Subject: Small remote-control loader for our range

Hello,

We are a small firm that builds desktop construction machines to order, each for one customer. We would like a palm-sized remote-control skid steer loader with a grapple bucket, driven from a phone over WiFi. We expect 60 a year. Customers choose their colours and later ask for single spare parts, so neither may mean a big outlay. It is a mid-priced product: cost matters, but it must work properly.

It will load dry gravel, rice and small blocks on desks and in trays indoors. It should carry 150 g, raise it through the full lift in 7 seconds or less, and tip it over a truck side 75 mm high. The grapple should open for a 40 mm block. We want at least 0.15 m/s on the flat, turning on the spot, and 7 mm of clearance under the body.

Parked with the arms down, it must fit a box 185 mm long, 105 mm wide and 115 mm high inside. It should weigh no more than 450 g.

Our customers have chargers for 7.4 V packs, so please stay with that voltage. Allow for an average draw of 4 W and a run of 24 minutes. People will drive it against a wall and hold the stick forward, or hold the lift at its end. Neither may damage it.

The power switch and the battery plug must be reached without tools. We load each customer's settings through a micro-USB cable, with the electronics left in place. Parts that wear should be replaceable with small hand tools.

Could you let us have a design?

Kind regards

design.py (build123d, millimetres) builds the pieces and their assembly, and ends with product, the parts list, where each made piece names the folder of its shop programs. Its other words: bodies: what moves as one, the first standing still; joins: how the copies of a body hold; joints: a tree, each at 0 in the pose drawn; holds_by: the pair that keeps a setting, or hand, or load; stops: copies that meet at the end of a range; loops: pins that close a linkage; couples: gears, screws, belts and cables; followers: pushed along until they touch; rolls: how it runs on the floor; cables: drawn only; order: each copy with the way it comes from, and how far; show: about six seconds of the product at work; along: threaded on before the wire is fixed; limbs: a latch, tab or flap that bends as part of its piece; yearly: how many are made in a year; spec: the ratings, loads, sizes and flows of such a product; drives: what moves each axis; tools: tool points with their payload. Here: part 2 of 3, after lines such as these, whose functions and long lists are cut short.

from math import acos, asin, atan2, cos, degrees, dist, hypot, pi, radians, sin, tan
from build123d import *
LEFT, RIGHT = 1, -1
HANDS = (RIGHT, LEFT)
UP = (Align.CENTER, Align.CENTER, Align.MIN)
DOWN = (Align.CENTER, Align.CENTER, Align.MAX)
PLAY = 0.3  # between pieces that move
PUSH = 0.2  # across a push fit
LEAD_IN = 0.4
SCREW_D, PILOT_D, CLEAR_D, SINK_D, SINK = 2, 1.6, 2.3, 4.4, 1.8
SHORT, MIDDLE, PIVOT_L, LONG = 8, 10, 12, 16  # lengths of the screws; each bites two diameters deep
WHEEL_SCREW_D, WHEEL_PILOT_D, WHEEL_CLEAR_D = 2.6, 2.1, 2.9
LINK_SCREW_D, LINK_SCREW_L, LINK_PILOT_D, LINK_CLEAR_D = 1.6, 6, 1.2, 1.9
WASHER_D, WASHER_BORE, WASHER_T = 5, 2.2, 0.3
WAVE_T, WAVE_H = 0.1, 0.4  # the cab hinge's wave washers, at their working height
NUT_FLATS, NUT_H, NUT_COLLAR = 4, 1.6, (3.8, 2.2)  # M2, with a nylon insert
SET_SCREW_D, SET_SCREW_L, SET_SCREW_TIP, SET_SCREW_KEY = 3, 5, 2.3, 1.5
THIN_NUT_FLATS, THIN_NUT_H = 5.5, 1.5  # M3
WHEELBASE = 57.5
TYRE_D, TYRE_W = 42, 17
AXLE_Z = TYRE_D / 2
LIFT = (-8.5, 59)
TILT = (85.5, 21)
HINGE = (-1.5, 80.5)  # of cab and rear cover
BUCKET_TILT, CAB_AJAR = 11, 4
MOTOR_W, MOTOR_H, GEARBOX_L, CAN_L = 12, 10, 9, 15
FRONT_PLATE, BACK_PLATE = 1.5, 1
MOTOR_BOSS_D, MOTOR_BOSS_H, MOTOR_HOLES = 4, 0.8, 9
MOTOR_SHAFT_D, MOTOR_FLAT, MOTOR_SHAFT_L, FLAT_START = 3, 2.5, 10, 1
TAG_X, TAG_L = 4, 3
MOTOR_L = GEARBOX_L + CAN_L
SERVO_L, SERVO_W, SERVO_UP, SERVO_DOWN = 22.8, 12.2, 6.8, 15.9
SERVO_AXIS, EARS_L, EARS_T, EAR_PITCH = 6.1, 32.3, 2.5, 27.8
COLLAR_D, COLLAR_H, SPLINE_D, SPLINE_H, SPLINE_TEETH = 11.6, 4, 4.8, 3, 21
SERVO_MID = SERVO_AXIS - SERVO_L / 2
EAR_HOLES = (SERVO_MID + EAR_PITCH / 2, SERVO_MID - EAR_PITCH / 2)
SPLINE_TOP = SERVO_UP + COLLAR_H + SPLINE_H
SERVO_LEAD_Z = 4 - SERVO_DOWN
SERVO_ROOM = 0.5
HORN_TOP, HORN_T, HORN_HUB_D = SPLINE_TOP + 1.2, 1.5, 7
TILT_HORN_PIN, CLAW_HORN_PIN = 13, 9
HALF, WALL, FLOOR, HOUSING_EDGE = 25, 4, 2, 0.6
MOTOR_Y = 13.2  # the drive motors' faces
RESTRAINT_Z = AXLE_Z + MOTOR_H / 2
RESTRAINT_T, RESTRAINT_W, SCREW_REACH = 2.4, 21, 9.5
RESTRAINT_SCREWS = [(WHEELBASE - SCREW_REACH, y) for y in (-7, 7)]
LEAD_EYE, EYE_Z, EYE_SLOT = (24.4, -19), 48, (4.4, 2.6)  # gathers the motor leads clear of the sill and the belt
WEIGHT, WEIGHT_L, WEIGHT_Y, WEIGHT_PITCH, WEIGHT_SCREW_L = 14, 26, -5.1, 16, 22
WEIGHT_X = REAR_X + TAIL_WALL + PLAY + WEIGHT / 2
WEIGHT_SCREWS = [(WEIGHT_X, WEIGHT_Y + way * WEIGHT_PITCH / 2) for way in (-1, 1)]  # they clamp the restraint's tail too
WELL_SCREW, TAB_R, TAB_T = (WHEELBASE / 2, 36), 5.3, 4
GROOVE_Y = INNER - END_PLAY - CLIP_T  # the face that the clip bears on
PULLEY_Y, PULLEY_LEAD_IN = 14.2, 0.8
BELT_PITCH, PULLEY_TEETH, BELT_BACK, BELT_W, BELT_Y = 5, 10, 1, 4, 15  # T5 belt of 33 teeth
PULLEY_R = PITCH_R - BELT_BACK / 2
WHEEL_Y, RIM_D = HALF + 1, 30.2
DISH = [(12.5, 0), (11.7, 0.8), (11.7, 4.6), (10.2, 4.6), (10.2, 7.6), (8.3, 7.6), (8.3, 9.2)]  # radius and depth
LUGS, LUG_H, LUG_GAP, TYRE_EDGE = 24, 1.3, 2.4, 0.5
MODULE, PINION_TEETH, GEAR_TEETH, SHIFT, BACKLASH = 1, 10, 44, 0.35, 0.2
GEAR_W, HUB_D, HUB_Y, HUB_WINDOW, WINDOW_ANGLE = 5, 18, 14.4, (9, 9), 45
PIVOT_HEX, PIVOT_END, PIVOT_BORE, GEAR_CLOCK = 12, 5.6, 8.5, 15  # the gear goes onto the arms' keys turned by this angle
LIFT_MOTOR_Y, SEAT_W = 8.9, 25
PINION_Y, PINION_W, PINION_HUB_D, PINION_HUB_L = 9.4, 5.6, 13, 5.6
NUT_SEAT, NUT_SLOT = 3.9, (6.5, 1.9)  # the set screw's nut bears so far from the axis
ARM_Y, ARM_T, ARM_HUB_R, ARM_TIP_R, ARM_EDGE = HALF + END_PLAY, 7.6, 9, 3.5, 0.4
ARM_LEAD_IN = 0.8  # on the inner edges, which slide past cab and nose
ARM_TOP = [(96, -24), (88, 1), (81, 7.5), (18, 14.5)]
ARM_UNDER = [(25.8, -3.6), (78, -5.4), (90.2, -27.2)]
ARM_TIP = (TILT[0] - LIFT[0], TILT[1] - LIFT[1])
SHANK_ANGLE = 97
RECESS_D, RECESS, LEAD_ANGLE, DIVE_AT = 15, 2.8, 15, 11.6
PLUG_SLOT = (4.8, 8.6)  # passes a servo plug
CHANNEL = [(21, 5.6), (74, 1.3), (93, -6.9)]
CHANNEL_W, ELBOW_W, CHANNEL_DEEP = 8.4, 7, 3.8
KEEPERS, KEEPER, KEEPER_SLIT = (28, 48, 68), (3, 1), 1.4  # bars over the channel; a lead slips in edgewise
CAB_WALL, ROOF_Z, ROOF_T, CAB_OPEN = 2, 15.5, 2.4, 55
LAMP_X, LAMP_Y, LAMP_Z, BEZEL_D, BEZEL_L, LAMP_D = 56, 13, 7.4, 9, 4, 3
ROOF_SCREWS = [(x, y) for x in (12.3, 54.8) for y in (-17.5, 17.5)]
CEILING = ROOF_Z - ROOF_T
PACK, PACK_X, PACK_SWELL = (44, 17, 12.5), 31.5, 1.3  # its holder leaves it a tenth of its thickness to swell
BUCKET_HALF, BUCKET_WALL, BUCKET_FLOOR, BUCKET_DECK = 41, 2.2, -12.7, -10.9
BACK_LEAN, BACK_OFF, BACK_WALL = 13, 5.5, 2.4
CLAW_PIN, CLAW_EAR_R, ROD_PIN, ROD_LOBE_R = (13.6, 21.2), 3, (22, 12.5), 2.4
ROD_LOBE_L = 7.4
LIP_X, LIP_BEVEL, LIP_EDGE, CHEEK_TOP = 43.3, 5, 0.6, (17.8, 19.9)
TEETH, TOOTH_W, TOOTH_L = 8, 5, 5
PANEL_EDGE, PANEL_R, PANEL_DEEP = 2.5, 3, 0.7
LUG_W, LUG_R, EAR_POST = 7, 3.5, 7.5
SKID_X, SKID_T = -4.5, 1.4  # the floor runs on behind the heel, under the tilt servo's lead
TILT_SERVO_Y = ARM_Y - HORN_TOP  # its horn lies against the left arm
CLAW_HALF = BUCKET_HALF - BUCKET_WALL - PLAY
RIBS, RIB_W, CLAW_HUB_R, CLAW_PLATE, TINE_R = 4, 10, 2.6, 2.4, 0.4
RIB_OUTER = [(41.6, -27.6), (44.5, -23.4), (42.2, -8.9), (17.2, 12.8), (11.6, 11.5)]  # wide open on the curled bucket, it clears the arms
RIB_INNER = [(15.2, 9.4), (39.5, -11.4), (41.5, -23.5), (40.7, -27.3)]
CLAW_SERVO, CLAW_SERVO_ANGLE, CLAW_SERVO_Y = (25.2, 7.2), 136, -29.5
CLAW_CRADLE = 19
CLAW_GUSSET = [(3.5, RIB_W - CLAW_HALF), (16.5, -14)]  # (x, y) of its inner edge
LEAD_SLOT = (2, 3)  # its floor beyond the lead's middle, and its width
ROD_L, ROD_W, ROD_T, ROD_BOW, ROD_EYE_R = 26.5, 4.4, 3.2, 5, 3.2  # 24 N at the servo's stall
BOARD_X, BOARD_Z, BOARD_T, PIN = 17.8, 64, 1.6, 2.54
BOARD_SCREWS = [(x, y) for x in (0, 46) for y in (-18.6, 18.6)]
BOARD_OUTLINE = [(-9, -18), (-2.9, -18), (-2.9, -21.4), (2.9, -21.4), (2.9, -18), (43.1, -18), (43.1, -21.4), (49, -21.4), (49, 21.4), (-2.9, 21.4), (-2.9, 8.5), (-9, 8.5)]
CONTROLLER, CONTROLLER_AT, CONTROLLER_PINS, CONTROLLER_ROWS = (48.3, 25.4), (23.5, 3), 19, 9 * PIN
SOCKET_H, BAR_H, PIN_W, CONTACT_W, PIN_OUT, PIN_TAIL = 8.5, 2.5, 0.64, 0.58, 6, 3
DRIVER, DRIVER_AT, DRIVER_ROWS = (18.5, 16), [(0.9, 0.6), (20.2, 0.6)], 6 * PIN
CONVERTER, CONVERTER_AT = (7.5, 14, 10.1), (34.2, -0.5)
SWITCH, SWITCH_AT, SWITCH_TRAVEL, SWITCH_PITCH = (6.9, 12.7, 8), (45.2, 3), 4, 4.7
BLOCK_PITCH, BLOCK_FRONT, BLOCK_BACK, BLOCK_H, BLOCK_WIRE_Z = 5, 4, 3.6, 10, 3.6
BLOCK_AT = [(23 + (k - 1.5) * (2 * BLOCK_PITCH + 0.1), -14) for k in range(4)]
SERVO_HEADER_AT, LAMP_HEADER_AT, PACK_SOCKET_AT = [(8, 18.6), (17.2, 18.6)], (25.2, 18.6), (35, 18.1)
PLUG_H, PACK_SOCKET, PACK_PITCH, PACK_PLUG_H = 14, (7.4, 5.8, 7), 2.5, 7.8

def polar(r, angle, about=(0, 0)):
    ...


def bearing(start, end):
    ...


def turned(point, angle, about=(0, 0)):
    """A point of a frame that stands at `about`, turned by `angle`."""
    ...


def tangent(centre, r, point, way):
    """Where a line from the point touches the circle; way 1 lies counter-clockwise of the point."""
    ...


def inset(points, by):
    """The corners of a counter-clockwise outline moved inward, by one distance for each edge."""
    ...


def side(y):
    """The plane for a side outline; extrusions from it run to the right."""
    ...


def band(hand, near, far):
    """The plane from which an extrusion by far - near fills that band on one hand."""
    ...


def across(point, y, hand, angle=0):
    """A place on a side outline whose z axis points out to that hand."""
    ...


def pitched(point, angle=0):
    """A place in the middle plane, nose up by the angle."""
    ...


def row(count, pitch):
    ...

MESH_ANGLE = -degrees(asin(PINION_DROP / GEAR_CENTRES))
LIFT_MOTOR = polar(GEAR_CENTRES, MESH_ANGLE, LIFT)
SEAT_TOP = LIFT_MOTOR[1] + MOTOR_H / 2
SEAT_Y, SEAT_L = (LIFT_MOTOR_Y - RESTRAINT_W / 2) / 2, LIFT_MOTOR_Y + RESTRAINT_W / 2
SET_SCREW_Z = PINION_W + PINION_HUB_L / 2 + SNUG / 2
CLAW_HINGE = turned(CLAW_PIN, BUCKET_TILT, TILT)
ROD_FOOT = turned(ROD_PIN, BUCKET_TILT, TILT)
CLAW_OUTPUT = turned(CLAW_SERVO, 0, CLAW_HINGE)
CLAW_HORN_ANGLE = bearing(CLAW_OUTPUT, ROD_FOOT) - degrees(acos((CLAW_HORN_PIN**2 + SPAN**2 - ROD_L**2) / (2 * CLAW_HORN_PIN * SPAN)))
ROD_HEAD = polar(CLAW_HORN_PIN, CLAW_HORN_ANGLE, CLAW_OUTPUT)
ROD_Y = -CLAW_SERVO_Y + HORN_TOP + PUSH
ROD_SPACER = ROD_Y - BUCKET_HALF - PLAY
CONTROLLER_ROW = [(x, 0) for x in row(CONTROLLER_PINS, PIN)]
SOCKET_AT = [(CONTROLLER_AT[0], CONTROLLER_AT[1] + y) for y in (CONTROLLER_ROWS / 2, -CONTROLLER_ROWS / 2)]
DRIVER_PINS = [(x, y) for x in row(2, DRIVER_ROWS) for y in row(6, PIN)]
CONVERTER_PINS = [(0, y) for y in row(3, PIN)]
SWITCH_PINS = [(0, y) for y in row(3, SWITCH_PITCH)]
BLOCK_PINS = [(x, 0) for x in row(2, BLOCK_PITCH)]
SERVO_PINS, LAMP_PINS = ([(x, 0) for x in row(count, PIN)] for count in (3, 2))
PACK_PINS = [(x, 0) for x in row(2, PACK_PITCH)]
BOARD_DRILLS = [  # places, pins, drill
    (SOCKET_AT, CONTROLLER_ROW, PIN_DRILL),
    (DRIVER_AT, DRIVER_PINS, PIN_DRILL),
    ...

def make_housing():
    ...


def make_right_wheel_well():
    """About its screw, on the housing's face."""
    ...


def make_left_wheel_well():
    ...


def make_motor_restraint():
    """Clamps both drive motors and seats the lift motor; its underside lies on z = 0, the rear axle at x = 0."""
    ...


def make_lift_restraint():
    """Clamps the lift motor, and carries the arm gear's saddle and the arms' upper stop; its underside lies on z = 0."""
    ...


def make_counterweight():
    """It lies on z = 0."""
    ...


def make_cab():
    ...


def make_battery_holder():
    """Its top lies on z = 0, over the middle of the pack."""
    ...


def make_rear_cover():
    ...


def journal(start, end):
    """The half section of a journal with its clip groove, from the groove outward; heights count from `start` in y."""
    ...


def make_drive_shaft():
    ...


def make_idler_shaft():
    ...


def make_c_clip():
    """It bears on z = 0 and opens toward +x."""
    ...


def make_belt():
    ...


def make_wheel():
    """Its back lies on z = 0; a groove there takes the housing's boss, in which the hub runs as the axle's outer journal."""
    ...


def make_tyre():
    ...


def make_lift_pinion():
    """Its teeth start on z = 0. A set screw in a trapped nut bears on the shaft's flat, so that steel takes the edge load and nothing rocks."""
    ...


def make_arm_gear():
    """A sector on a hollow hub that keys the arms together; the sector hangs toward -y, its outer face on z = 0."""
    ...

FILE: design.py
def plain_arm():
    """The right arm and its pivot, with no hole yet but the screw's at the tip; about the lift pivot in the machine's middle plane."""
    with BuildPart() as arm:
        with BuildSketch(side(-ARM_Y)):
            with BuildLine():
                tip = [tangent(ARM_TIP, ARM_TIP_R, ARM_UNDER[-1], 1), tangent(ARM_TIP, ARM_TIP_R, ARM_TOP[0], -1)]
                hub = [tangent((0, 0), ARM_HUB_R, ARM_TOP[-1], 1), tangent((0, 0), ARM_HUB_R, ARM_UNDER[0], -1)]
                Polyline(hub[1], *ARM_UNDER, tip[0])
                ThreePointArc(tip[0], polar(ARM_TIP_R, -90, ARM_TIP), tip[1])
                Polyline(tip[1], *ARM_TOP, hub[0])
                ThreePointArc(hub[0], (-ARM_HUB_R, 0), hub[1])
            make_face()
        extrude(amount=ARM_T, dir=(0, -1, 0))
        chamfer(arm.faces().sort_by(Axis.Y)[0].edges(), ARM_EDGE)
        chamfer(arm.faces().sort_by(Axis.Y)[-1].edges(), ARM_LEAD_IN)
        with BuildSketch():  # journal, clip groove and land
            land, shoulder = PULLEY_R, HUB_Y + PUSH
            section = [(0, shoulder), (land, shoulder), (land, GROOVE_Y), *journal(0, ARM_Y), (0, ARM_Y)]
            Polygon(*[(r, -y) for r, y in section][::-1], align=None)
        revolve(axis=Axis.Y)
        with BuildSketch(side(-PIVOT_END)):
            RegularPolygon(PIVOT_HEX / 2, 6, major_radius=False)
        extrude(amount=shoulder - PIVOT_END)
        chamfer(arm.faces().sort_by(Axis.Y)[-1].edges(), LEAD_IN)
        with Locations(across(ARM_TIP, -ARM_Y - ARM_T, RIGHT)):
            CounterBoreHole(CLEAR_D / 2, SINK_D / 2, SINK, ARM_T)
    return arm.part


def make_right_arm():
    outer = -ARM_Y - ARM_T
    dive = polar(DIVE_AT, LEAD_ANGLE)
    with BuildPart() as arm:
        add(plain_arm())
        with BuildSketch(side(outer + RECESS)):  # the leads cross this recess from the pivot to the slot
            Circle(RECESS_D / 2)
            with Locations(Location((0, 0), LEAD_ANGLE)):
                Rectangle(DIVE_AT, ELBOW_W, align=(Align.MIN, Align.CENTER))
        extrude(amount=RECESS, mode=Mode.SUBTRACT)
        with BuildSketch(side(-ARM_Y)):
            with Locations(Location((0, 0), LEAD_ANGLE), Location(dive, LEAD_ANGLE)):
                Rectangle(*PLUG_SLOT)
        extrude(amount=ARM_T, mode=Mode.SUBTRACT)
        with Locations(across((0, 0), -PIVOT_END, LEFT)):
            Hole(PIVOT_BORE / 2, ARM_Y - PIVOT_END + 2)
        with BuildSketch(side(-ARM_Y)):  # channel for the leads
            for start, end, width in zip([dive, *CHANNEL], CHANNEL, (CHANNEL_W, CHANNEL_W, ELBOW_W)):
                with Locations(Location(start, bearing(start, end))):
                    Rectangle(dist(start, end), width, align=(Align.MIN, Align.CENTER))
            with Locations(*CHANNEL[:2]):
                Circle(CHANNEL_W / 2)
        extrude(amount=CHANNEL_DEEP, mode=Mode.SUBTRACT)
        with BuildSketch(side(-ARM_Y)):
            run = bearing(*CHANNEL[:2])
            with Locations(*[Location(polar(x - CHANNEL[0][0], run, CHANNEL[0]), run) for x in KEEPERS]):
                Rectangle(KEEPER[0], CHANNEL_W + 1)
                Rectangle(KEEPER[0], KEEPER_SLIT, mode=Mode.SUBTRACT)
        extrude(amount=KEEPER[1])
    return arm.part


def make_left_arm():
    with BuildPart() as arm:
        add(mirror(plain_arm(), Plane.XZ, mode=Mode.PRIVATE))
        with Locations(across(polar(TILT_HORN_PIN, SHANK_ANGLE, ARM_TIP), ARM_Y, RIGHT)):  # for the screw through the servo's horn
            Hole(LINK_PILOT_D / 2, LINK_SCREW_L)
    return arm.part


# ---------------------------------------------------------------- bucket and claw


def on_back(along, off=BACK_OFF):
    """A point of the bucket's side outline, measured up its back wall and forward from the tilt axis."""
    return turned((off, along), -BACK_LEAN)


def down_to(z, off):
    """Where a line parallel to the bucket's back reaches that height."""
    return on_back((z + off * sin(radians(BACK_LEAN))) / cos(radians(BACK_LEAN)), off)


def make_bucket():
    deck, inner = BUCKET_DECK, BUCKET_HALF - BUCKET_WALL
    heel, hinge_along = down_to(BUCKET_FLOOR, BACK_OFF), turned(CLAW_PIN, BACK_LEAN)[1]
    back_top, lining = hinge_along - CLAW_HUB_R - 1, BACK_OFF + BACK_WALL
    with BuildPart() as bucket:
        with BuildSketch(side(0)):  # floor with a bevelled lip, and back wall
            Polygon(heel, (LIP_X, BUCKET_FLOOR), (LIP_X, BUCKET_FLOOR + LIP_EDGE), (LIP_X - LIP_BEVEL, deck), down_to(deck, lining), on_back(back_top, lining), on_back(back_top), align=None)
        extrude(amount=BUCKET_HALF, both=True)
        with BuildSketch(side(0)):
            tip = LIP_X + TOOTH_L
            Polygon((LIP_X - LIP_BEVEL, BUCKET_FLOOR), (tip, BUCKET_FLOOR), (tip, BUCKET_FLOOR + LIP_EDGE), (LIP_X, deck), (LIP_X - LIP_BEVEL, deck), align=None)
        tooth = extrude(amount=TOOTH_W / 2, both=True, mode=Mode.PRIVATE)
        with GridLocations(1, (2 * BUCKET_HALF - TOOTH_W) / (TEETH - 1), 1, TEETH):
            add(tooth)

        slope = bearing((LIP_X, deck), CHEEK_TOP)
        toe = polar((deck - BUCKET_FLOOR) / sin(radians(slope)), slope + 180, (LIP_X, deck))
        apex = polar(dist(heel, toe) * sin(radians(slope)) / sin(radians(slope - 90 + BACK_LEAN)), 90 - BACK_LEAN, heel)
        for hand in HANDS:
            with BuildSketch(band(hand, inner, BUCKET_HALF)):  # cheek
                Polygon(heel, (LIP_X, BUCKET_FLOOR), (LIP_X, deck), CHEEK_TOP, CLAW_PIN, on_back(hinge_along), align=None)
                with Locations(CLAW_PIN):
                    Circle(CLAW_EAR_R)
            extrude(amount=BUCKET_WALL)
            with BuildSketch(band(hand, BUCKET_HALF - PANEL_DEEP, BUCKET_HALF)) as panel:
                Polygon(*inset([heel, toe, apex], [PANEL_EDGE] * 3), align=None)
                fillet(panel.vertices(), PANEL_R)
            extrude(amount=PANEL_DEEP, mode=Mode.SUBTRACT)
            with Locations(across(CLAW_PIN, hand * BUCKET_HALF, hand)):
                Hole(CLEAR_D / 2, BUCKET_WALL)
        with Locations(across(ROD_PIN, -BUCKET_HALF, RIGHT)):  # the claw rod's foot
            Cylinder(ROD_LOBE_R, ROD_LOBE_L, align=DOWN)
            Hole(PILOT_D / 2, ROD_LOBE_L)

        with BuildSketch(band(RIGHT, ARM_Y - PLAY - LUG_W, ARM_Y - PLAY)):  # pivot lug, down to the floor
            Circle(LUG_R)
            Polygon((-LUG_R, 0), (-LUG_R, BUCKET_FLOOR), heel, on_back(back_top - 2), tangent((0, 0), LUG_R, on_back(back_top - 2), 1), align=None)
            Circle(PILOT_D / 2, mode=Mode.SUBTRACT)
        extrude(amount=LUG_W)
        with BuildSketch(side(TILT_SERVO_Y)):  # skid, from the servo's post to the lug
            Polygon((SKID_X + SKID_T / 2, BUCKET_FLOOR), heel, down_to(BUCKET_FLOOR + SKID_T, BACK_OFF), (SKID_X, BUCKET_FLOOR + SKID_T), (SKID_X, BUCKET_FLOOR + SKID_T / 2), align=None)
        extrude(amount=TILT_SERVO_Y + ARM_Y - PLAY)
        rear, ends = -SERVO_W / 2, (-SERVO_AXIS - SERVO_ROOM / 2, SERVO_L - SERVO_AXIS + SERVO_ROOM / 2)
        with BuildSketch(side(TILT_SERVO_Y)):  # posts for the tilt servo's ears
            Polygon(down_to(BUCKET_FLOOR, rear / 2), heel, on_back(ends[0]), on_back(ends[0], rear), on_back(ends[0] - 3.5, rear), align=None)
            Polygon(on_back(ends[1], rear), on_back(ends[1], lining), on_back(back_top, lining), on_back(back_top), on_back(ends[1] + 5, BACK_OFF - 1), on_back(ends[1] + 5, rear), align=None)
            with Locations(*[on_back(-x, 0) for x in EAR_HOLES]):
                Circle(PILOT_D / 2, mode=Mode.SUBTRACT)
        extrude(amount=EAR_POST)
        for low, high, (start, end) in ((-SERVO_DOWN - 1, SERVO_UP + COLLAR_H + 1, ends), (0, EARS_T + 1, (-SERVO_MID - EARS_L / 2 - PLAY, EARS_L))):  # the servo lies a little in the wall
            with BuildSketch(side(TILT_SERVO_Y + high)):
                Polygon(on_back(start, rear - 1), on_back(start, PUSH - rear), on_back(end, PUSH - rear), on_back(end, rear - 1), align=None)
            extrude(amount=high - low, mode=Mode.SUBTRACT)
    return bucket.part


def make_claw():
    servo = Location(CLAW_SERVO, CLAW_SERVO_ANGLE)
    with BuildSketch() as rib:
        Polygon(*RIB_INNER, *RIB_OUTER, tangent((0, 0), CLAW_HUB_R, RIB_OUTER[-1], 1), tangent((0, 0), CLAW_HUB_R, RIB_INNER[0], -1), align=None)
        Circle(CLAW_HUB_R)
        fillet(rib.vertices().sort_by(Axis.Y)[:2], TINE_R)
    with BuildPart() as claw:
        with BuildSketch(*[side(y + RIB_W / 2) for y in row(RIBS, (2 * CLAW_HALF - RIB_W) / (RIBS - 1))]):
            add(rib.sketch)
        extrude(amount=RIB_W)
        with BuildSketch(side(0)):  # the plate across the ribs
            Polygon(*inset([*RIB_INNER[:2], *RIB_OUTER[2:4]], [0, 0, CLAW_PLATE, 0])[:1:-1], *RIB_OUTER[2:4], align=None)
        extrude(amount=CLAW_HALF, both=True)
        with BuildSketch(side(CLAW_SERVO_Y + EAR_POST)):  # the right rib steps inward round the servo
            add(rib.sketch)
            with Locations(servo):
                with Locations((SERVO_MID, 0)):
                    Rectangle(EARS_L + 16, 26, mode=Mode.INTERSECT)
        extrude(amount=EAR_POST)
        with BuildPart():  # a gusset behind that step leads the rod's pull from the cradle to the hinge
            start, end = CLAW_GUSSET
            with BuildSketch(side(end[1])):
                add(rib.sketch)
            extrude(amount=end[1] - start[1])
            with BuildSketch():
                Polygon(start, (end[0], start[1]), end, align=None)
            extrude(amount=CLAW_HALF, both=True, mode=Mode.INTERSECT)
        with BuildSketch(side(CLAW_SERVO_Y + CLAW_CRADLE)):  # cradle
            with Locations(servo):
                with Locations((SERVO_MID, 0)):
                    RectangleRounded(EARS_L, SERVO_W, 0.6)
        extrude(amount=CLAW_CRADLE)
        with BuildSketch(side(CLAW_SERVO_Y)):  # room for its ears
            with Locations(servo):
                with Locations((SERVO_MID + 0.5, 0)):
                    Rectangle(EARS_L + 4, SERVO_W + 2 * SERVO_ROOM)
        extrude(amount=RIB_W, mode=Mode.SUBTRACT)
        with BuildSketch(side(CLAW_SERVO_Y + SERVO_DOWN + SERVO_ROOM)):  # window for its case
            with Locations(servo):
                with Locations((SERVO_MID, 0)):
                    Rectangle(SERVO_L + SERVO_ROOM, SERVO_W + 2 * SERVO_ROOM)
        extrude(amount=SERVO_DOWN + SERVO_ROOM, mode=Mode.SUBTRACT)
        with BuildSketch(side(CLAW_SERVO_Y - SERVO_LEAD_Z + LEAD_SLOT[1] / 2)):  # slot for its lead, open toward the claw's back, from where the servo slides in
            with Locations(servo):
                with Locations((SERVO_AXIS, LEAD_SLOT[0])):
                    Rectangle(10, SERVO_W, align=(Align.CENTER, Align.MAX))
        extrude(amount=LEAD_SLOT[1], mode=Mode.SUBTRACT)
        with Locations(*[across(polar(x, CLAW_SERVO_ANGLE, CLAW_SERVO), CLAW_SERVO_Y, RIGHT) for x in EAR_HOLES]):
            Hole(PILOT_D / 2, EAR_POST)
        with Locations(*[across((0, 0), hand * CLAW_HALF, hand) for hand in HANDS]):
            Hole(PILOT_D / 2, RIB_W - 1)
    return claw.part


def make_claw_rod():
    """From the horn's pin along x to the bucket's; bowed away from the horn's screw, with a spacer toward -z."""
    with BuildPart() as rod:
        with BuildSketch():
            SlotArc(Edge.make_three_point_arc((0, 0), (ROD_L / 2, -ROD_BOW), (ROD_L, 0)), ROD_W)
            with Locations((0, 0), (ROD_L, 0)):
                Circle(ROD_EYE_R)
        extrude(amount=ROD_T, dir=(0, 0, 1))
        Hole(CLEAR_D / 2)
        with Locations((ROD_L, 0, 0)):
            Cylinder(ROD_LOBE_R, ROD_SPACER, align=DOWN)
        with Locations((ROD_L, 0, ROD_T)):
            CounterBoreHole(CLEAR_D / 2, SINK_D / 2, SINK)
    return rod.part


def make_carrier_board():
    with BuildPart() as board:
        with BuildSketch() as outline:
            Polygon(*BOARD_OUTLINE, align=None)
            fillet(outline.vertices(), 1)
            with Locations(*BOARD_SCREWS):
                Circle(1.1, mode=Mode.SUBTRACT)
            for places, pins, drill in BOARD_DRILLS:
                with Locations(*places):
                    with Locations(*pins):
                        Circle(drill / 2, mode=Mode.SUBTRACT)
        extrude(amount=BOARD_T)
    return board.part


# ---------------------------------------------------------------- bought parts


def pan_screw(d, length, head_d, head_h, point):
    with BuildPart() as screw:
        with BuildSketch(Plane.XZ):
            with BuildLine():
                Polyline((head_d / 2, 0.55 * head_h), (head_d / 2, 0), (d / 2, 0), (d / 2, point[1] - length), (point[0] / 2, -length), (0, -length), (0, head_h), (head_d / 3, head_h))
                RadiusArc((head_d / 3, head_h), (head_d / 2, 0.55 * head_h), head_h)
            make_face()
        revolve(axis=Axis.Z)
        with Locations((0, 0, head_h)):  # cross recess
            Box(0.55 * head_d, 0.13 * head_d, 0.6 * head_h, align=DOWN, mode=Mode.SUBTRACT)
            Box(0.13 * head_d, 0.55 * head_d, 0.6 * head_h, align=DOWN, mode=Mode.SUBTRACT)
    return screw.part


def make_tapping_screw(d, length):
    return pan_screw(d, length, 1.9 * d, 0.83 * d, (0.2 * d, 0.8 * d))


def make_m2_screw(length):
    return pan_screw(2, length, 4, 1.6, (1.5, 0.24))


def make_washer():
    with BuildPart() as washer:
        Cylinder(WASHER_D / 2, WASHER_T, align=UP)
        Hole(WASHER_BORE / 2)
    return washer.part


def make_wave_washer():
    """Three waves, 0.7 high when free."""
    rise = (WAVE_H - WAVE_T) / 2
    rims = [Edge.make_spline([(*polar(d / 2, angle), rise + rise * cos(radians(3 * angle))) for angle in range(0, 360, 10)], periodic=True) for d in (WASHER_BORE, WASHER_D)]
    with BuildPart() as washer:
        extrude(Face.make_surface_from_curves(*rims), amount=WAVE_T, dir=(0, 0, 1))
    return washer.part


def make_lock_nut():
    with BuildPart() as nut:
        with BuildSketch():
            RegularPolygon(NUT_FLATS / 2, 6, major_radius=False)
        extrude(amount=NUT_H)
        Cylinder(NUT_COLLAR[0] / 2, NUT_COLLAR[1], align=UP)
        Hole(SCREW_D / 2)
    return nut.part


def make_thin_nut():
    with BuildPart() as nut:
        with BuildSketch():
            RegularPolygon(THIN_NUT_FLATS / 2, 6, major_radius=False)
        extrude(amount=THIN_NUT_H)
        Hole(SET_SCREW_D / 2)
    return nut.part


def make_set_screw():
    with BuildPart() as screw:
        Cylinder(SET_SCREW_D / 2, SET_SCREW_L, align=DOWN)
        chamfer(screw.edges().sort_by(Axis.Z)[0], (SET_SCREW_D - SET_SCREW_TIP) / 2)
        with BuildSketch():
            RegularPolygon(SET_SCREW_KEY / 2, 6, major_radius=False)
        extrude(amount=-SET_SCREW_KEY, mode=Mode.SUBTRACT)
    return screw.part


def make_gearmotor():
    with BuildPart() as motor:
        Box(MOTOR_W, MOTOR_H, FRONT_PLATE, align=DOWN)
        with Locations((0, 0, BACK_PLATE - GEARBOX_L)):
            Box(MOTOR_W, MOTOR_H, BACK_PLATE, align=DOWN)
        with Locations(*[(way * (MOTOR_W / 2 - 1.1), way * (1.1 - MOTOR_H / 2), -0.5) for way in (1, -1)]):  # posts between the plates
            Cylinder(1, GEARBOX_L - 1, align=DOWN)
        with Locations((-1.8, -1.8, 0.8 - GEARBOX_L)):  # a middle gear
            Cylinder(2.9, 3.2, align=UP)
        Cylinder(MOTOR_BOSS_D / 2, MOTOR_BOSS_H, align=UP)
        Cylinder(MOTOR_SHAFT_D / 2 + 0.03, 4, mode=Mode.SUBTRACT)
        with GridLocations(MOTOR_HOLES, 1, 2, 1):
            Cylinder(0.8, 4, mode=Mode.SUBTRACT)
        with BuildSketch(Plane.XY.offset(-GEARBOX_L)):
            Circle(MOTOR_W / 2)
            Rectangle(MOTOR_W + 1, MOTOR_H, mode=Mode.INTERSECT)
        extrude(amount=-CAN_L)
        with Locations((0, 0, -MOTOR_L)):
            Cylinder(2.5, 1, align=DOWN)  # rear bearing
            with GridLocations(2 * TAG_X, 1, 2, 1):
                Box(0.4, 1.8, TAG_L, align=DOWN)
    return motor.part


def make_gearmotor_shaft():
    with BuildPart() as shaft:
        with Locations((0, 0, -4.5)):
            Cylinder(MOTOR_SHAFT_D / 2, MOTOR_SHAFT_L + 4.5, align=UP)
        with Locations((0, MOTOR_FLAT - MOTOR_SHAFT_D / 2, FLAT_START)):
            Box(MOTOR_SHAFT_D, MOTOR_SHAFT_D, MOTOR_SHAFT_L, align=(Align.CENTER, Align.MIN, Align.MIN), mode=Mode.SUBTRACT)
        with BuildSketch(Plane.XY.offset(-4.5)):  # the last gear
            Circle(3.3)
            with PolarLocations(3.5, 22):
                Rectangle(0.9, 0.5)
        extrude(amount=2.8)
    return shaft.part


def make_servo():
    with BuildPart() as case:
        with BuildSketch(Plane.XY.offset(-SERVO_DOWN)):
            with Locations((SERVO_MID, 0)):
                RectangleRounded(SERVO_L, SERVO_W, 0.6)
        extrude(amount=SERVO_UP + SERVO_DOWN)
        for z in (3.6, -10.2):  # seams between lid, middle and floor
            with BuildSketch(Plane.XY.offset(z)):
                with Locations((SERVO_MID, 0)):
                    Rectangle(SERVO_L + 1, SERVO_W + 1)
                    Rectangle(SERVO_L - 0.5, SERVO_W - 0.5, mode=Mode.SUBTRACT)
            extrude(amount=0.25, mode=Mode.SUBTRACT)
        with BuildSketch():
            with Locations((SERVO_MID, 0)):
                RectangleRounded(EARS_L, SERVO_W, 0.6)
                with GridLocations(EAR_PITCH, 1, 2, 1):
                    Circle(SCREW_D / 2 + 0.05, mode=Mode.SUBTRACT)
                with GridLocations(EARS_L, 1, 2, 1):
                    Rectangle(4, 1.1, mode=Mode.SUBTRACT)
        extrude(amount=EARS_T)
        with BuildSketch(Plane.XY.offset(SERVO_UP)):
            Circle(COLLAR_D / 2)
            with Locations((-COLLAR_D / 2 - 0.8, 0)):
                Circle(2.8)
        extrude(amount=COLLAR_H)
        with Locations((0, 0, SERVO_UP + COLLAR_H)):
            Hole(SPLINE_D / 2 + 0.05, 2)
        with Locations((SERVO_AXIS, 0, SERVO_LEAD_Z)):  # where the lead comes out
            Box(3, 3.9, 1.7, mode=Mode.SUBTRACT)
    return case.part


def spline(play=0):
    """The section of the servo's 21-tooth spline."""
    with BuildSketch() as section:
        Polygon(*[polar((SPLINE_D + play) / 2 - 0.25 * (k % 2), k * 180 / SPLINE_TEETH) for k in range(2 * SPLINE_TEETH)], align=None)
    return section.sketch


def make_servo_output():
    with BuildPart() as output:
        with Locations((0, 0, SERVO_UP + COLLAR_H - 2)):
            Cylinder(SPLINE_D / 2, 2.4, align=UP)
        extrude(Plane.XY.offset(SPLINE_TOP) * spline(), amount=-SPLINE_H)
        with Locations((0, 0, SPLINE_TOP)):
            Hole(1, SPLINE_H + 1)
    return output.part


def make_horn(pin, hole):
    """A single-arm horn along x, cut off past the hole that is used."""
    with BuildPart() as horn:
        with Locations((0, 0, HORN_TOP)):
            Cylinder(HORN_HUB_D / 2, HORN_TOP - SPLINE_TOP + SPLINE_H - 0.5, align=DOWN)
        with BuildSketch(Plane.XY.offset(HORN_TOP)):
            Polygon((0, -2.8), (pin, -2.2), (pin, 2.2), (0, 2.8), align=None)
            with Locations((pin, 0)):
                Circle(2.2)
                Circle(hole / 2, mode=Mode.SUBTRACT)
        extrude(amount=-HORN_T)
        extrude(Plane.XY.offset(SPLINE_TOP) * spline(), amount=-SPLINE_H, mode=Mode.SUBTRACT)
        with Locations((0, 0, HORN_TOP)):
            Hole(1.1)
    return horn.part


def pins_at(places, low, high, width=PIN_W):
    """Square header pins, or the room in the spring contacts that grip them."""
    with BuildPart() as pins:
        with Locations(*[(x, y, low) for x, y in places]):
            Box(width, width, high - low, align=UP)
    return pins.part


def make_controller():
    """ESP32 module on its pin headers, whose bars stand on z = 0; USB at +x."""
    deck = BAR_H + BOARD_T
    with BuildPart() as module:
        with GridLocations(1, CONTROLLER_ROWS, 1, 2):
            Box(CONTROLLER_PINS * PIN, PIN, BAR_H, align=UP)
        with Locations((0, 0, BAR_H)):
            Box(*CONTROLLER, BOARD_T, align=UP)
        add(pins_at([(x, y) for x, _ in CONTROLLER_ROW for y in row(2, CONTROLLER_ROWS)], -PIN_OUT, deck + 0.5))
        with Locations((-11.4, 0, deck)):
            Box(25.5, 18, 0.8, align=UP)  # radio, with its antenna at the end
        with Locations((-8.3, 0, deck)):
            Box(17.6, 15.8, 3.1, align=UP)  # shield
        with Locations((CONTROLLER[0] / 2 - 2.2, 0, deck)):
            Box(5.6, 7.5, 2.6, align=UP)  # USB socket
            with GridLocations(1, 14.5, 1, 2):
                Box(4, 3, 2, align=UP)  # buttons
        with Locations((10, -3, deck), (10, 4, deck)):
            Box(5, 5, 1, align=UP)
    return module.part


def make_pin_socket():
    with BuildPart() as socket:
        Box(CONTROLLER_PINS * PIN, BAR_H, SOCKET_H, align=UP)
        add(pins_at(CONTROLLER_ROW, SOCKET_H - PIN_OUT - 0.5, SOCKET_H, CONTACT_W), mode=Mode.SUBTRACT)
        add(pins_at(CONTROLLER_ROW, -PIN_TAIL, 0))
    return socket.part


def make_motor_driver():
    with BuildPart() as module:
        with GridLocations(DRIVER_ROWS, 1, 2, 1):
            Box(PIN, 6 * PIN, BAR_H, align=UP)
        with Locations((0, 0, BAR_H)):
            Box(*DRIVER, 1.2, align=UP)
            Box(4.4, 5, 2.3, align=UP)  # the bridge chip
            with GridLocations(1, 10, 1, 2):
                Box(3.2, 1.6, 2.4, align=UP)
        add(pins_at(DRIVER_PINS, -PIN_TAIL, BAR_H + 2))
    return module.part


def make_converter():
    with BuildPart() as module:
        Box(*CONVERTER, align=UP)
        chamfer(module.edges().group_by(Axis.Z)[-1], 0.3)
        add(pins_at(CONVERTER_PINS, -PIN_TAIL, 0))
    return module.part


def make_terminal_block():
    with BuildPart() as block:
        with BuildSketch(Plane.YZ):
            Polygon((-BLOCK_FRONT, 0), (BLOCK_BACK, 0), (BLOCK_BACK, 6.4), (BLOCK_BACK - 0.4, BLOCK_H), (1.4 - BLOCK_FRONT, BLOCK_H), (-BLOCK_FRONT, 6.4), align=None)
        extrude(amount=BLOCK_PITCH, both=True)
        with Locations(*BLOCK_PINS):
            Cylinder(0.5, 3.8, align=DOWN)
            with Locations((0, -BLOCK_FRONT / 2, BLOCK_WIRE_Z)):  # the wire's way in
                Box(3, BLOCK_FRONT, 3.2, mode=Mode.SUBTRACT)
            with Locations((0, 0, BLOCK_H)):  # the screw's head in its well
                Cylinder(1.9, 1.8, align=DOWN, mode=Mode.SUBTRACT)
                Box(3.4, 0.6, 2.6, align=DOWN, mode=Mode.SUBTRACT)
    return block.part


def make_power_switch():
    with BuildPart() as switch:
        Box(*SWITCH, align=UP)
        with Locations((0, 0, SWITCH[2])):
            Box(3.2, 4 + SWITCH_TRAVEL, 1, align=DOWN, mode=Mode.SUBTRACT)
        with Locations(*SWITCH_PINS):
            Box(0.4, 1.2, 3.2, align=DOWN)
    return switch.part


def make_switch_lever():
    with BuildPart() as lever:
        with Locations((0, -SWITCH_TRAVEL / 2, SWITCH[2] - 0.95)):
            Box(3, 4, 4.95, align=UP)
    return lever.part


def make_header(pins):
    with BuildPart() as header:
        Box(len(pins) * PIN, PIN, BAR_H, align=UP)
        add(pins_at(pins, -PIN_TAIL, BAR_H + PIN_OUT))
    return header.part


def make_plug(pins):
    with BuildPart() as plug:
        Box(len(pins) * PIN + PUSH, PIN, PLUG_H, align=UP)
        add(pins_at(pins, 0, PIN_OUT + 0.5, CONTACT_W), mode=Mode.SUBTRACT)
        with Locations(*[(x, y, PLUG_H) for x, y in pins]):  # the wires' ways in
            Box(1.8, 1.8, 3, align=DOWN, mode=Mode.SUBTRACT)
    return plug.part


def pack_plug_section():
    """The section of a two-pole XH plug, with its key."""
    with BuildSketch() as section:
        Rectangle(5.7, 4)
        with Locations((0, -2)):
            Rectangle(1.5, PACK_SOCKET[1] - 4)
    return section.sketch


def make_pack_socket():
    with BuildPart() as socket:
        Box(*PACK_SOCKET, align=UP)
        extrude(Plane.XY.offset(2) * pack_plug_section(), amount=PACK_SOCKET[2], mode=Mode.SUBTRACT)
        add(pins_at(PACK_PINS, -PIN_TAIL, PACK_SOCKET[2] - 0.5))
    return socket.part


def make_pack_plug():
    with BuildPart() as plug:
        extrude(pack_plug_section(), amount=PACK_PLUG_H)
        add(pins_at(PACK_PINS, 0, 5, CONTACT_W), mode=Mode.SUBTRACT)
        with Locations(*[(x, y, PACK_PLUG_H) for x, y in PACK_PINS]):
            Box(1.8, 1.8, 2, align=DOWN, mode=Mode.SUBTRACT)
    return plug.part


def make_battery():
    with BuildPart() as pack:
        Box(*PACK, align=UP)
        fillet(pack.edges().filter_by(Axis.X), 1.5)
    return pack.part


def make_lamp():
    with BuildPart() as lamp:
        Cylinder(1.9, 1, align=UP)
        Cylinder(LAMP_D / 2, 3.66, align=UP)
        with Locations((0, 0, 3.66)):
            Sphere(LAMP_D / 2)
        with GridLocations(2.5, 1, 2, 1):
            Box(0.5, 0.5, 4, align=DOWN)
    return lamp.part


# ---------------------------------------------------------------- places

AXLES = [(0, LEFT), (WHEELBASE, RIGHT), (WHEELBASE, LEFT), (0, RIGHT)]  # the two driven ones, then their idlers
WHEELS = ["left drive", "right drive", "left idler", "right idler"]
CLIP_WAYS = [90, 120, 120, 90, 160, 160]  # the angles from which the clips are pushed on
BUCKET_AT, CLAW_AT, CAB_AT = pitched(TILT, BUCKET_TILT), pitched(CLAW_HINGE), pitched(HINGE, CAB_AJAR)
BOARD_AT = Location((BOARD_X, 0, BOARD_Z))
TILT_SERVO_ANGLE = BUCKET_TILT - BACK_LEAN - 90
TILT_SERVO_AT = across(TILT, TILT_SERVO_Y, LEFT, TILT_SERVO_ANGLE)
TILT_HORN_AT = across(TILT, TILT_SERVO_Y, LEFT, SHANK_ANGLE)
CLAW_SERVO_AT = across(CLAW_OUTPUT, CLAW_SERVO_Y, RIGHT, CLAW_SERVO_ANGLE)
CLAW_HORN_AT = across(CLAW_OUTPUT, CLAW_SERVO_Y, RIGHT, CLAW_HORN_ANGLE)
PINION_ANGLE = MESH_ANGLE + 180
PINION_AT = across(LIFT_MOTOR, PINION_Y, LEFT, PINION_ANGLE)
SET_SCREW_AT = PINION_AT * Location((0, 0, SET_SCREW_Z), (-90, 0, 0))  # its z axis leaves the shaft's flat
WEIGHT_Z = RESTRAINT_Z + RESTRAINT_T


def on_axle(x, hand, y):
    """The front pulleys stand half a tooth on from the rear ones."""
    return across((x, AXLE_Z), hand * y, hand, 180 / PULLEY_TEETH if x else 0)


def on_board(point, z=0):
    return BOARD_AT * Pos(*point, BOARD_T + z)


def under_board(point, z=0):
    return BOARD_AT * Pos(*point, -z) * Rot(180, 0, 0)


if __name__ == "__main__":
    motor, motor_shaft, servo, output = make_gearmotor(), make_gearmotor_shaft(), make_servo(), make_servo_output()
    drive_shaft, idler_shaft, clip, belt, wheel, tyre = make_drive_shaft(), make_idler_shaft(), make_c_clip(), make_belt(), make_wheel(), make_tyre()
    short, middle, pivot, long = (make_tapping_screw(SCREW_D, length) for length in (SHORT, MIDDLE, PIVOT_L, LONG))
    wheel_screw, weight_screw = make_tapping_screw(WHEEL_SCREW_D, MIDDLE), make_tapping_screw(SCREW_D, WEIGHT_SCREW_L)
    socket, driver, block, lamp = make_pin_socket(), make_motor_driver(), make_terminal_block(), make_lamp()

    servo_header, servo_plug, wave_washer = make_header(SERVO_PINS), make_plug(SERVO_PINS), make_wave_washer()
    clip_seats = [((x, AXLE_Z), hand) for x, hand in AXLES] + [(LIFT, hand) for hand in HANDS]
    assembly = Compound(children=[
        Location() * make_housing(),  # Housing-1
        Pos(WELL_SCREW[0], -HALF, WELL_SCREW[1]) * make_right_wheel_well(),  # Right wheel well-1
        Pos(WELL_SCREW[0], HALF, WELL_SCREW[1]) * make_left_wheel_well(),  # Left wheel well-1
        *[across(WELL_SCREW, hand * (HALF + TAB_T), hand) * middle for hand in HANDS],  # Well screw
        *[across((x, AXLE_Z), hand * MOTOR_Y, hand) * motor for x, hand in AXLES[:2]],  # Drive motor
        *[on_axle(x, hand, MOTOR_Y) * motor_shaft for x, hand in AXLES[:2]],  # Drive motor output
        *[on_axle(x, hand, PULLEY_Y) * drive_shaft for x, hand in AXLES[:2]],  # Drive shaft
        *[on_axle(x, hand, PULLEY_Y) * idler_shaft for x, hand in AXLES[2:]],  # Idler shaft
        *[across(seat, hand * GROOVE_Y, hand, way + 180) * clip for (seat, hand), way in zip(clip_seats, CLIP_WAYS)],  # C-clip
        *[across((WHEELBASE / 2, AXLE_Z), hand * (BELT_Y + BELT_W / 2), RIGHT) * belt for hand in (LEFT, RIGHT)],  # Belt
        *[on_axle(x, hand, WHEEL_Y) * wheel for x, hand in AXLES],  # Wheel
        *[across((x, AXLE_Z), hand * (WHEEL_Y + TYRE_W / 2), hand, 180 / LUGS) * tyre for x, hand in AXLES],  # Tyre
        *[on_axle(x, hand, WHEEL_Y + TYRE_W - DISH[-1][1]) * wheel_screw for x, hand in AXLES],  # Wheel screw
        Pos(0, 0, RESTRAINT_Z) * make_motor_restraint(),  # Motor restraint-1
        Pos(LIFT_MOTOR[0], SEAT_Y, SEAT_TOP) * make_lift_restraint(),  # Lift motor restraint-1
        *[Pos(x, y, RESTRAINT_Z + RESTRAINT_T) * short for x, y in RESTRAINT_SCREWS],  # Restraint screw
        *[Pos(LIFT_MOTOR[0] + x, SEAT_Y, SEAT_TOP + RESTRAINT_T) * short for x in row(2, 2 * SCREW_REACH)],  # Restraint screw
        Pos(WEIGHT_X, WEIGHT_Y, WEIGHT_Z) * make_counterweight(),  # Counterweight-1
        *[Pos(x, y, WEIGHT_Z + WEIGHT) * weight_screw for x, y in WEIGHT_SCREWS],  # Counterweight screw
        across(LIFT_MOTOR, LIFT_MOTOR_Y, LEFT) * motor,  # Lift motor-1
        across(LIFT_MOTOR, LIFT_MOTOR_Y, LEFT, PINION_ANGLE) * motor_shaft,  # Lift motor output-1
        PINION_AT * make_lift_pinion(),  # Lift pinion-1
        SET_SCREW_AT * Pos(0, 0, NUT_SEAT - THIN_NUT_H) * make_thin_nut(),  # Pinion nut-1
        SET_SCREW_AT * Pos(0, 0, MOTOR_FLAT - MOTOR_SHAFT_D / 2 + SET_SCREW_L) * make_set_screw(),  # Pinion set screw-1
        across(LIFT, HUB_Y, RIGHT, GEAR_CLOCK) * make_arm_gear(),  # Arm gear-1
        pitched(LIFT) * make_right_arm(),  # Right arm-1
        pitched(LIFT) * make_left_arm(),  # Left arm-1
        BUCKET_AT * make_bucket(),  # Bucket-1
        across(TILT, -ARM_Y - ARM_T + SINK - PUSH, RIGHT) * pivot,  # Pivot screw, thread lock-1
        *[place * servo for place in (TILT_SERVO_AT, CLAW_SERVO_AT)],  # Servo
        *[place * output for place in (TILT_HORN_AT, CLAW_HORN_AT)],  # Servo output
        *[TILT_SERVO_AT * Pos(x, 0, EARS_T) * short for x in EAR_HOLES],  # Servo screw
        *[CLAW_SERVO_AT * Pos(x, 0, EARS_T + washer) * short for x, washer in zip(EAR_HOLES, (WASHER_T, 0))],  # Servo screw
        CLAW_SERVO_AT * Pos(EAR_HOLES[0], 0, EARS_T) * make_washer(),  # Washer-1
        TILT_HORN_AT * make_horn(TILT_HORN_PIN, LINK_CLEAR_D),  # Tilt horn-1
        TILT_HORN_AT * Pos(TILT_HORN_PIN, 0, HORN_TOP - HORN_T) * Rot(180, 0, 0) * make_tapping_screw(LINK_SCREW_D, LINK_SCREW_L),  # Link screw-1
        across(TILT, ARM_Y + ARM_T - SINK, LEFT) * make_m2_screw(10),  # Tilt horn screw-1
        CLAW_AT * make_claw(),  # Claw-1
        *[across(CLAW_HINGE, hand * (BUCKET_HALF + PUSH), hand) * middle for hand in HANDS],  # Claw screw, thread lock
        CLAW_HORN_AT * make_horn(CLAW_HORN_PIN, SCREW_D),  # Claw horn-1
        CLAW_HORN_AT * Pos(0, 0, HORN_TOP) * make_m2_screw(4),  # Claw horn screw-1
        across(ROD_HEAD, -ROD_Y, RIGHT, bearing(ROD_HEAD, ROD_FOOT)) * make_claw_rod(),  # Claw rod-1
        across(ROD_HEAD, -ROD_Y - ROD_T - PUSH, RIGHT) * make_m2_screw(SHORT),  # Crank screw-1
        CLAW_HORN_AT * Pos(CLAW_HORN_PIN, 0, HORN_TOP - HORN_T) * Rot(180, 0, 0) * make_lock_nut(),  # Crank nut-1
        across(ROD_FOOT, -ROD_Y - ROD_T + SINK - PUSH, RIGHT) * pivot,  # Pivot screw, thread lock-2
        BOARD_AT * make_carrier_board(),  # Carrier board-1
        *[on_board(point) * short for point in BOARD_SCREWS],  # Board screw
        *[under_board(point) * socket for point in SOCKET_AT],  # Pin socket
        under_board(CONTROLLER_AT, SOCKET_H) * make_controller(),  # Controller-1
        *[on_board(point) * driver for point in DRIVER_AT],  # Motor driver
        on_board(CONVERTER_AT) * make_converter(),  # Converter-1
        *[on_board(point) * block for point in BLOCK_AT],  # Terminal block
        on_board(SWITCH_AT) * make_power_switch(),  # Power switch-1
        on_board(SWITCH_AT) * make_switch_lever(),  # Switch lever-1
        *[on_board(point) * servo_header for point in SERVO_HEADER_AT],  # Servo header
        *[on_board(point, BAR_H) * servo_plug for point in SERVO_HEADER_AT],  # Servo plug
        on_board(LAMP_HEADER_AT) * make_header(LAMP_PINS),  # Lamp header-1
        on_board(LAMP_HEADER_AT, BAR_H) * make_plug(LAMP_PINS),  # Lamp plug-1
        on_board(PACK_SOCKET_AT) * make_pack_socket(),  # Battery socket-1
        on_board(PACK_SOCKET_AT, 2) * make_pack_plug(),  # Battery plug-1
        CAB_AT * make_cab(),  # Cab-1
        CAB_AT * Pos(PACK_X, 0, CEILING) * make_battery_holder(),  # Battery holder-1
        CAB_AT * Pos(PACK_X, 0, CEILING - PACK[2] - PACK_SWELL) * make_battery(),  # Battery-1
        *[CAB_AT * Pos(x, y, ROOF_Z) * short for x, y in ROOF_SCREWS],  # Roof screw
        *[CAB_AT * Pos(LAMP_X - 1, y, LAMP_Z) * Rot(0, 90, 0) * lamp for y in row(2, 2 * LAMP_Y)],  # Lamp
        pitched(HINGE) * make_rear_cover(),  # Rear cover-1
        *[across(HINGE, hand * (HALF - SINK - WAVE_H), hand) * wave_washer for hand in HANDS],  # Wave washer
        *[across(HINGE, hand * (HALF - SINK), hand) * long for hand in HANDS],  # Hinge screw, thread lock
    ])


def copies(name, *numbers):
    return [f"{name}-{number}" for number in numbers]


def point(place, y=0):
    return [place[0], y, place[1]]


def printed(folder, colour, material="PLA"):
    return {"folder": folder, "material": material, "finish": f"{colour} plastic"}


def bought(name, finish, material, grams, **more):
    return {"bought": name, "finish": finish, "material": material, "grams": grams, **more}


def tapping(d, length):
    return {"bought": f"TAPPING {d}x{length}"}


def heading(angle, y=0):
    return Vector(cos(radians(angle)), y, sin(radians(angle))).normalized()


def wire(d, colour, way):
    return {"d": d, "finish": f"{colour} plastic", "through": [[body, list(Vector(at)), list(Vector(to).normalized())] for body, at, to in way]}


def in_cab(x, y, z):
    return "cab", point(turned((x, z), CAB_AJAR, HINGE), y)


def servo_lead(plug, lane, tail):
    """Three wires side by side from a plug on the board, through the arm gear's hub, the right pivot and the arm's channel.
    Each place gives body, point, heading and the way that the wires lie side by side; both leads share the trunk, each in its lane.
    A loop over the board's tail pays out as the hub turns."""
    on_arm = lambda place, y: point(turned(place, 0, LIFT), y)
    flat, run = heading(LEAD_ANGLE + 90), bearing(*CHANNEL[:2])
    trunk = [
        ("frame", (19, 3, 75), (0.7, 1, 0), heading(90)),
        ("frame", (10.5, -5, 75), (1, 0, 0), heading(90)),
        ("frame", (4, -2, 72), (1, -1, 0.7), heading(120)),
        ("arms", on_arm(polar(HUB_D / 2 + 2, WINDOW_ANGLE), 0.5), heading(WINDOW_ANGLE), heading(WINDOW_ANGLE + 90)),
        ("arms", on_arm(polar(5, WINDOW_ANGLE), 0.5), heading(WINDOW_ANGLE), heading(WINDOW_ANGLE + 90)),
        ("arms", on_arm((0, 0), -4.5), (0, 1, 0), heading(WINDOW_ANGLE + 90)),
        ("arms", on_arm((0, 0), -22), (0, 1, 0), flat),
        ("arms", on_arm((0, 0), -27.6), (0, 1, 0), flat),
        ("arms", on_arm(polar(4.6, LEAD_ANGLE), -32.2), -heading(LEAD_ANGLE), flat),
        ("arms", on_arm(polar(7.6, LEAD_ANGLE), -32.2), -heading(LEAD_ANGLE), flat),
        ("arms", on_arm(polar(16.5, LEAD_ANGLE), -28), -heading(LEAD_ANGLE), flat),
        ("arms", on_arm(polar(6, run, CHANNEL[0]), -28), -heading(run), heading(run + 90)),
        ("arms", on_arm(polar(-4, run, CHANNEL[1]), -28), -heading(run), heading(run + 90)),
    ]
    wires = []
    for k, colour in zip((-1, 0, 1), ("#6b3a22", "#d8382a", "#f39a2e")):
        x, y, top = BOARD_X + plug[0] - k * PIN, plug[1], BOARD_Z + BOARD_T + BAR_H + PLUG_H
        start = [("frame", (x, y, top - 2.5), (0, 0, 1)), ("frame", (x, y, top + 0.5), (0, 0, 1)), ("frame", (x - 1.5, y - 3.6, top + 4.3), (-0.5, -1, 0)), ("frame", (x - 5, y - 6.6, top - 1), (-0.7, -0.15, -1))]
        shared = [(body, Vector(at) + beside * (k + 1.5 * lane) * SERVO_WIRE, -Vector(to)) for body, at, to, beside in trunk]
        wires.append(wire(SERVO_WIRE, colour, start + shared + [(body, Vector(at) + Vector(beside).normalized() * k * SERVO_WIRE, to) for body, at, to, beside in tail]))
    return wires


def servo_outlet(body, place, beside, *distances):
    """Places on the way into a servo's case."""
    inward = (place * Pos(-1, 0, 0)).position - place.position
    return [(body, (place * Pos(SERVO_AXIS + x, 0, SERVO_LEAD_Z)).position, inward, beside) for x in distances]


def motor_lead(block, lane, ways):
    """A black and a red wire from a terminal block, down past the board's edge, back along the sill and through the eye; each pair in its lane."""
    wires = []
    for (pin, _), colour, beside, way in zip(BLOCK_PINS, ("black", "red"), (0.55, -0.55), ways):
        x, y, z = BOARD_X + BLOCK_AT[block][0] + pin, BLOCK_AT[block][1], BOARD_Z + BOARD_T + BLOCK_WIRE_Z
        eye_x, eye_y, level = LEAD_EYE[0] + 1.2 * lane, LEAD_EYE[1] + beside, 53 - 2 * lane
        start = [((x, y - 0.6, z), (0, -1, 0)), ((x, y - 3.8, z), (0, -1, 0)), ((x, y - 6.8, z - 3), (0, 0, -1))]
        along = [((x - 6, eye_y, level - 2.4 * lane), (-1, 0, 0)), ((eye_x + 3.6, eye_y, level), (-1, 0, 0))] if block else []
        eye = [((eye_x, eye_y, height), (0, 0, -1)) for height in (EYE_Z, EYE_Z - 4)]
        wires.append(wire(1, colour, [("frame", at, to) for at, to in start + along + eye + way]))
    return wires


SERVO_WIRE = 1.1
TAG_Y, TAG_TOP = MOTOR_Y - MOTOR_L - 1.4, AXLE_Z + 0.9
LIFT_TAG_Y = LIFT_MOTOR_Y - MOTOR_L - 1.6
CLAW_LEAD = [  # a loop behind the arm's shank pays out 40 mm as the bucket dumps
    ("arms", (72, -28, 59), heading(-23), heading(67)),
    ("arms", (79, -23.5, 56.5), (0.5, 1, -0.4), (0.3, 0.3, 1)),
    ("arms", (81, -17, 49), (0, 0.15, -1), (-0.6, 0.8, 0)),
    ("arms", (81, -16.2, 39), (0, 0, -1), (-1, 0, 0)),
    ("arms", (81, -20, 35), (0, -1, 0), (-1, 0, 0)),
    ("arms", (81, -23.8, 39), (0, 0, 1), (-1, 0, 0)),
    ("arms", (81.7, -24.2, 47), heading(75), heading(165)),
    ("arms", (86, -24.5, 53.4), heading(25), heading(115)),
    ("arms", (92.5, -25, 56.2), heading(0), (0, -0.6, 1)),
    ("claw", (99, -24.5, 55.3), heading(15), (-0.2, -0.5, 1)),
    ("claw", (105.5, -24.5, 62), heading(48), (-0.7, -0.5, 0.7)),
    ("claw", (110.8, -21.5, 67), (0.5, 1, 0.1), (0.2, -0.3, 1)),
    *servo_outlet("claw", CLAW_SERVO_AT, heading(CLAW_SERVO_ANGLE - 90), 3, -1),
]
TILT_LEAD = [  # its loop hangs behind the arm's tip, and stays above the bucket's skid
    ("arms", (70, -27.2, 56.8), heading(-23, 0.6), heading(67)),
    ("arms", (75.4, -22.8, 51.5), heading(-75, 0.3), heading(15)),
    ("arms", (77.2, -21, 39), heading(-88, 0.1), heading(0)),
    ("bucket", (77.8, -19, 22), heading(-90, 0.2), (1, -0.8, 0)),
    ("bucket", (79.8, -14.5, 13.6), (0.7, 1, -0.7), (1, -0.7, 0)),
    ("bucket", (85.2, -5.5, 11.3), (0, 1, 0), heading(BUCKET_TILT)),
    *servo_outlet("bucket", TILT_SERVO_AT, (1, 0, 0), 0, -1),
]
LIFT_WAYS = [
    [((18, LIFT_TAG_Y, LIFT_MOTOR[1]), (-1, 0.1, 0)), ((LIFT_MOTOR[0] + TAG_X + 0.3, LIFT_TAG_Y, LIFT_MOTOR[1]), (-1, 0, 0))],
    [((15, LIFT_TAG_Y, 33), (-1, 0.1, 0)), ((LIFT_MOTOR[0], LIFT_TAG_Y, 33), (-1, 0, 0)), ((LIFT_MOTOR[0] - TAG_X, LIFT_TAG_Y, LIFT_MOTOR[1] - 1), (0, 0, 1))],
]
FRONT_WAYS = [
    [((26.1, -14.5 - k, 40 - 1.2 * k), (0.7, 1, -0.3)), ((x - 5, -4, 36), (0.5, 1, -0.2)), ((x, -TAG_Y - 4, 33), (0, 1, -0.1)), ((x, -TAG_Y, 28), (0, 0, -1)), ((x, -TAG_Y, TAG_TOP), (0, 0, -1))]
    for k, x in enumerate((WHEELBASE - TAG_X, WHEELBASE + TAG_X))
]
REAR_WAYS = [
    [((23.5, -16.5, 34), (-0.4, 0.4, -1)), ((17, TAG_Y, 30), (-1, 0, 0)), ((0.5, TAG_Y, 30), (-1, 0, 0)), ((-TAG_X, TAG_Y, 25.5), (0, 0, -1)), ((-TAG_X, TAG_Y, TAG_TOP), (0, 0, -1))],
    [((24.8, -16.8, 33), (-0.3, 0.6, -1)), ((17, TAG_Y, 28.6), (-1, 0, 0)), ((8, TAG_Y, 28.6), (-1, 0, 0)), ((TAG_X, TAG_Y, 24.6), (0, 0, -1)), ((TAG_X, TAG_Y, TAG_TOP), (0, 0, -1))],
]


def pack_lead(k, colour):
    """From the pack's rear end, past the hinge and along the board, inside the row of plugs, to its own."""
    end, z = PACK_X - PACK[0] / 2, 3 + 1.4 * k
    x, y, top = BOARD_X + PACK_SOCKET_AT[0] + PACK_PINS[k][0], PACK_SOCKET_AT[1], BOARD_Z + BOARD_T + 2 + PACK_PLUG_H
    return wire(1.2, colour, [
        (*in_cab(end, 5.5, z), (-1, 0, 0)), (*in_cab(end - 4.2, 10, z - 1), (0, 1, -0.4)),
        ("frame", (10, 12.5, 76 + 1.4 * k), (1, 0.3, -0.8)), ("frame", (21, 15, 71 + 1.4 * k), (1, -0.1, 0)), ("frame", (38, 15, 72 + 1.4 * k), (1, 0, 0.3)),
        ("frame", (48.3, y - 1.8, top + 4.5 + 1.8 * k), (1, 0.4, 0)), ("frame", (x, y, top + 0.5), (0, 0, -1)), ("frame", (x, y, top - 1.8), (0, 0, -1)),
    ])


def lamp_leads():
    """The lamps in series: plug, left lamp, right lamp, plug."""
    leg = lambda hand, up: (*in_cab(LAMP_X - 5, hand * LAMP_Y, LAMP_Z + 1.25 * up), heading(CAB_AJAR + 180))
    top = BOARD_Z + BOARD_T + BAR_H + PLUG_H
    plug = lambda k: [("frame", (BOARD_X + LAMP_HEADER_AT[0] + LAMP_PINS[k][0] + dx, LAMP_HEADER_AT[1], top + dz), to) for dx, dz, to in ((-4.5, 5.5 + k, (1, 0, 0)), (0, 1, (0, 0, -1)), (0, -2.5, (0, 0, -1)))]
    feed = [leg(LEFT, 1), (*in_cab(14, LAMP_Y - 1, 8.6), (-1, 0, 0)), (*in_cab(10, 15, 5), (0, 0.6, -1)), ("frame", (15, 17.5, 86), (1, 0.2, 0.3)), *plug(0)]
    link = [
        leg(LEFT, -1), (*in_cab(11, LAMP_Y - 1, 5.5), (-1, 0, 0)), (*in_cab(6.3, 7, 5.5), (0, -1, 0)),  # round the holder's tail, so that the pack comes out past it
        (*in_cab(6.3, -7, 5.5), (0, -1, 0)), (*in_cab(11, 1 - LAMP_Y, 5.5), (1, 0, 0)), (*leg(RIGHT, -1)[:2], heading(CAB_AJAR)),
    ]
    back = [leg(RIGHT, 1), (*in_cab(11, 1 - LAMP_Y, 8), (-1, 0, -0.1)), (*in_cab(6.3, -7, 6.5), (0, 1, 0)), (*in_cab(6.3, 8, 6.5), (0, 1, 0)), ("frame", (15, 14.5, 86), (1, 0.1, 0.1)), *plug(1)]
    return [wire(0.8, "red", feed), wire(0.8, "white", link), wire(0.8, "black", back)]


def hinge(name, on, moves, at, y=0, **more):
    """Positive angles raise what lies ahead of the axis."""
    return {"name": name, "type": "hinge", "on": on, "moves": moves, "at": point(at, y), "axis": [0, -1, 0], **more}


def put(names, way=None, travel=40, **more):
    return {"put": names, **({"from": list(Vector(way).normalized()), "travel": travel} if way else {}), **more}


def group(name, *steps):
    return {"group": name, "steps": list(steps)}


ABOVE, BELOW, CAB_UP = (0, 0, 1), (0, 0, -1), heading(90 + CAB_AJAR)
OUT = {LEFT: (0, 1, 0), RIGHT: (0, -1, 0)}
LIFT_RATIO = GEAR_TEETH / PINION_TEETH
SET_SCREW_WAY = (SET_SCREW_AT * Pos(0, 0, 1)).position - SET_SCREW_AT.position
PIVOT_SCREW, CLAW_SCREW, HINGE_SCREW = (f"{use} screw, thread lock" for use in ("Pivot", "Claw", "Hinge"))  # a cyanoacrylate for plastics; they are set to their play before it cures
SHAFTS = [*copies("Drive shaft", 1, 2), *copies("Idler shaft", 1, 2)]
SOLDERED = [*copies("Pin socket", 1, 2), *copies("Motor driver", 1, 2), "Converter-1", *copies("Terminal block", 1, 2, 3, 4), "Power switch-1", *copies("Servo header", 1, 2), "Lamp header-1", "Battery socket-1"]

WHITE, BLACK, BLUE = "#eeece0", "#26272a", "#5680bd"
DRIVE_MOTOR = "micro metal gear motor N20, 6 V, 100 rpm"  # data sheet: 0.03 N m steadily, 0.12 stalled at 0.4 A
LIFTING_MOTOR = "micro metal gear motor N20, 6 V, 15 rpm"  # data sheet: gearbox 9 long, 0.08 N m steadily, 0.25 stalled at 0.4 A, which is also what its gears bear
SERVO = "hobby servo micro 9 g, plastic gears, 0.15 N m, with potentiometer, 300 mm lead"
SLIDE_SWITCH = "slide switch SPDT, 12.7 x 6.9, 4 mm travel, lever 4, 3 A"

product = {
    "name": "RC steer loader with grapple bucket",
    "yearly": 60,
    "pieces": {
        "Housing": printed("housing", WHITE),
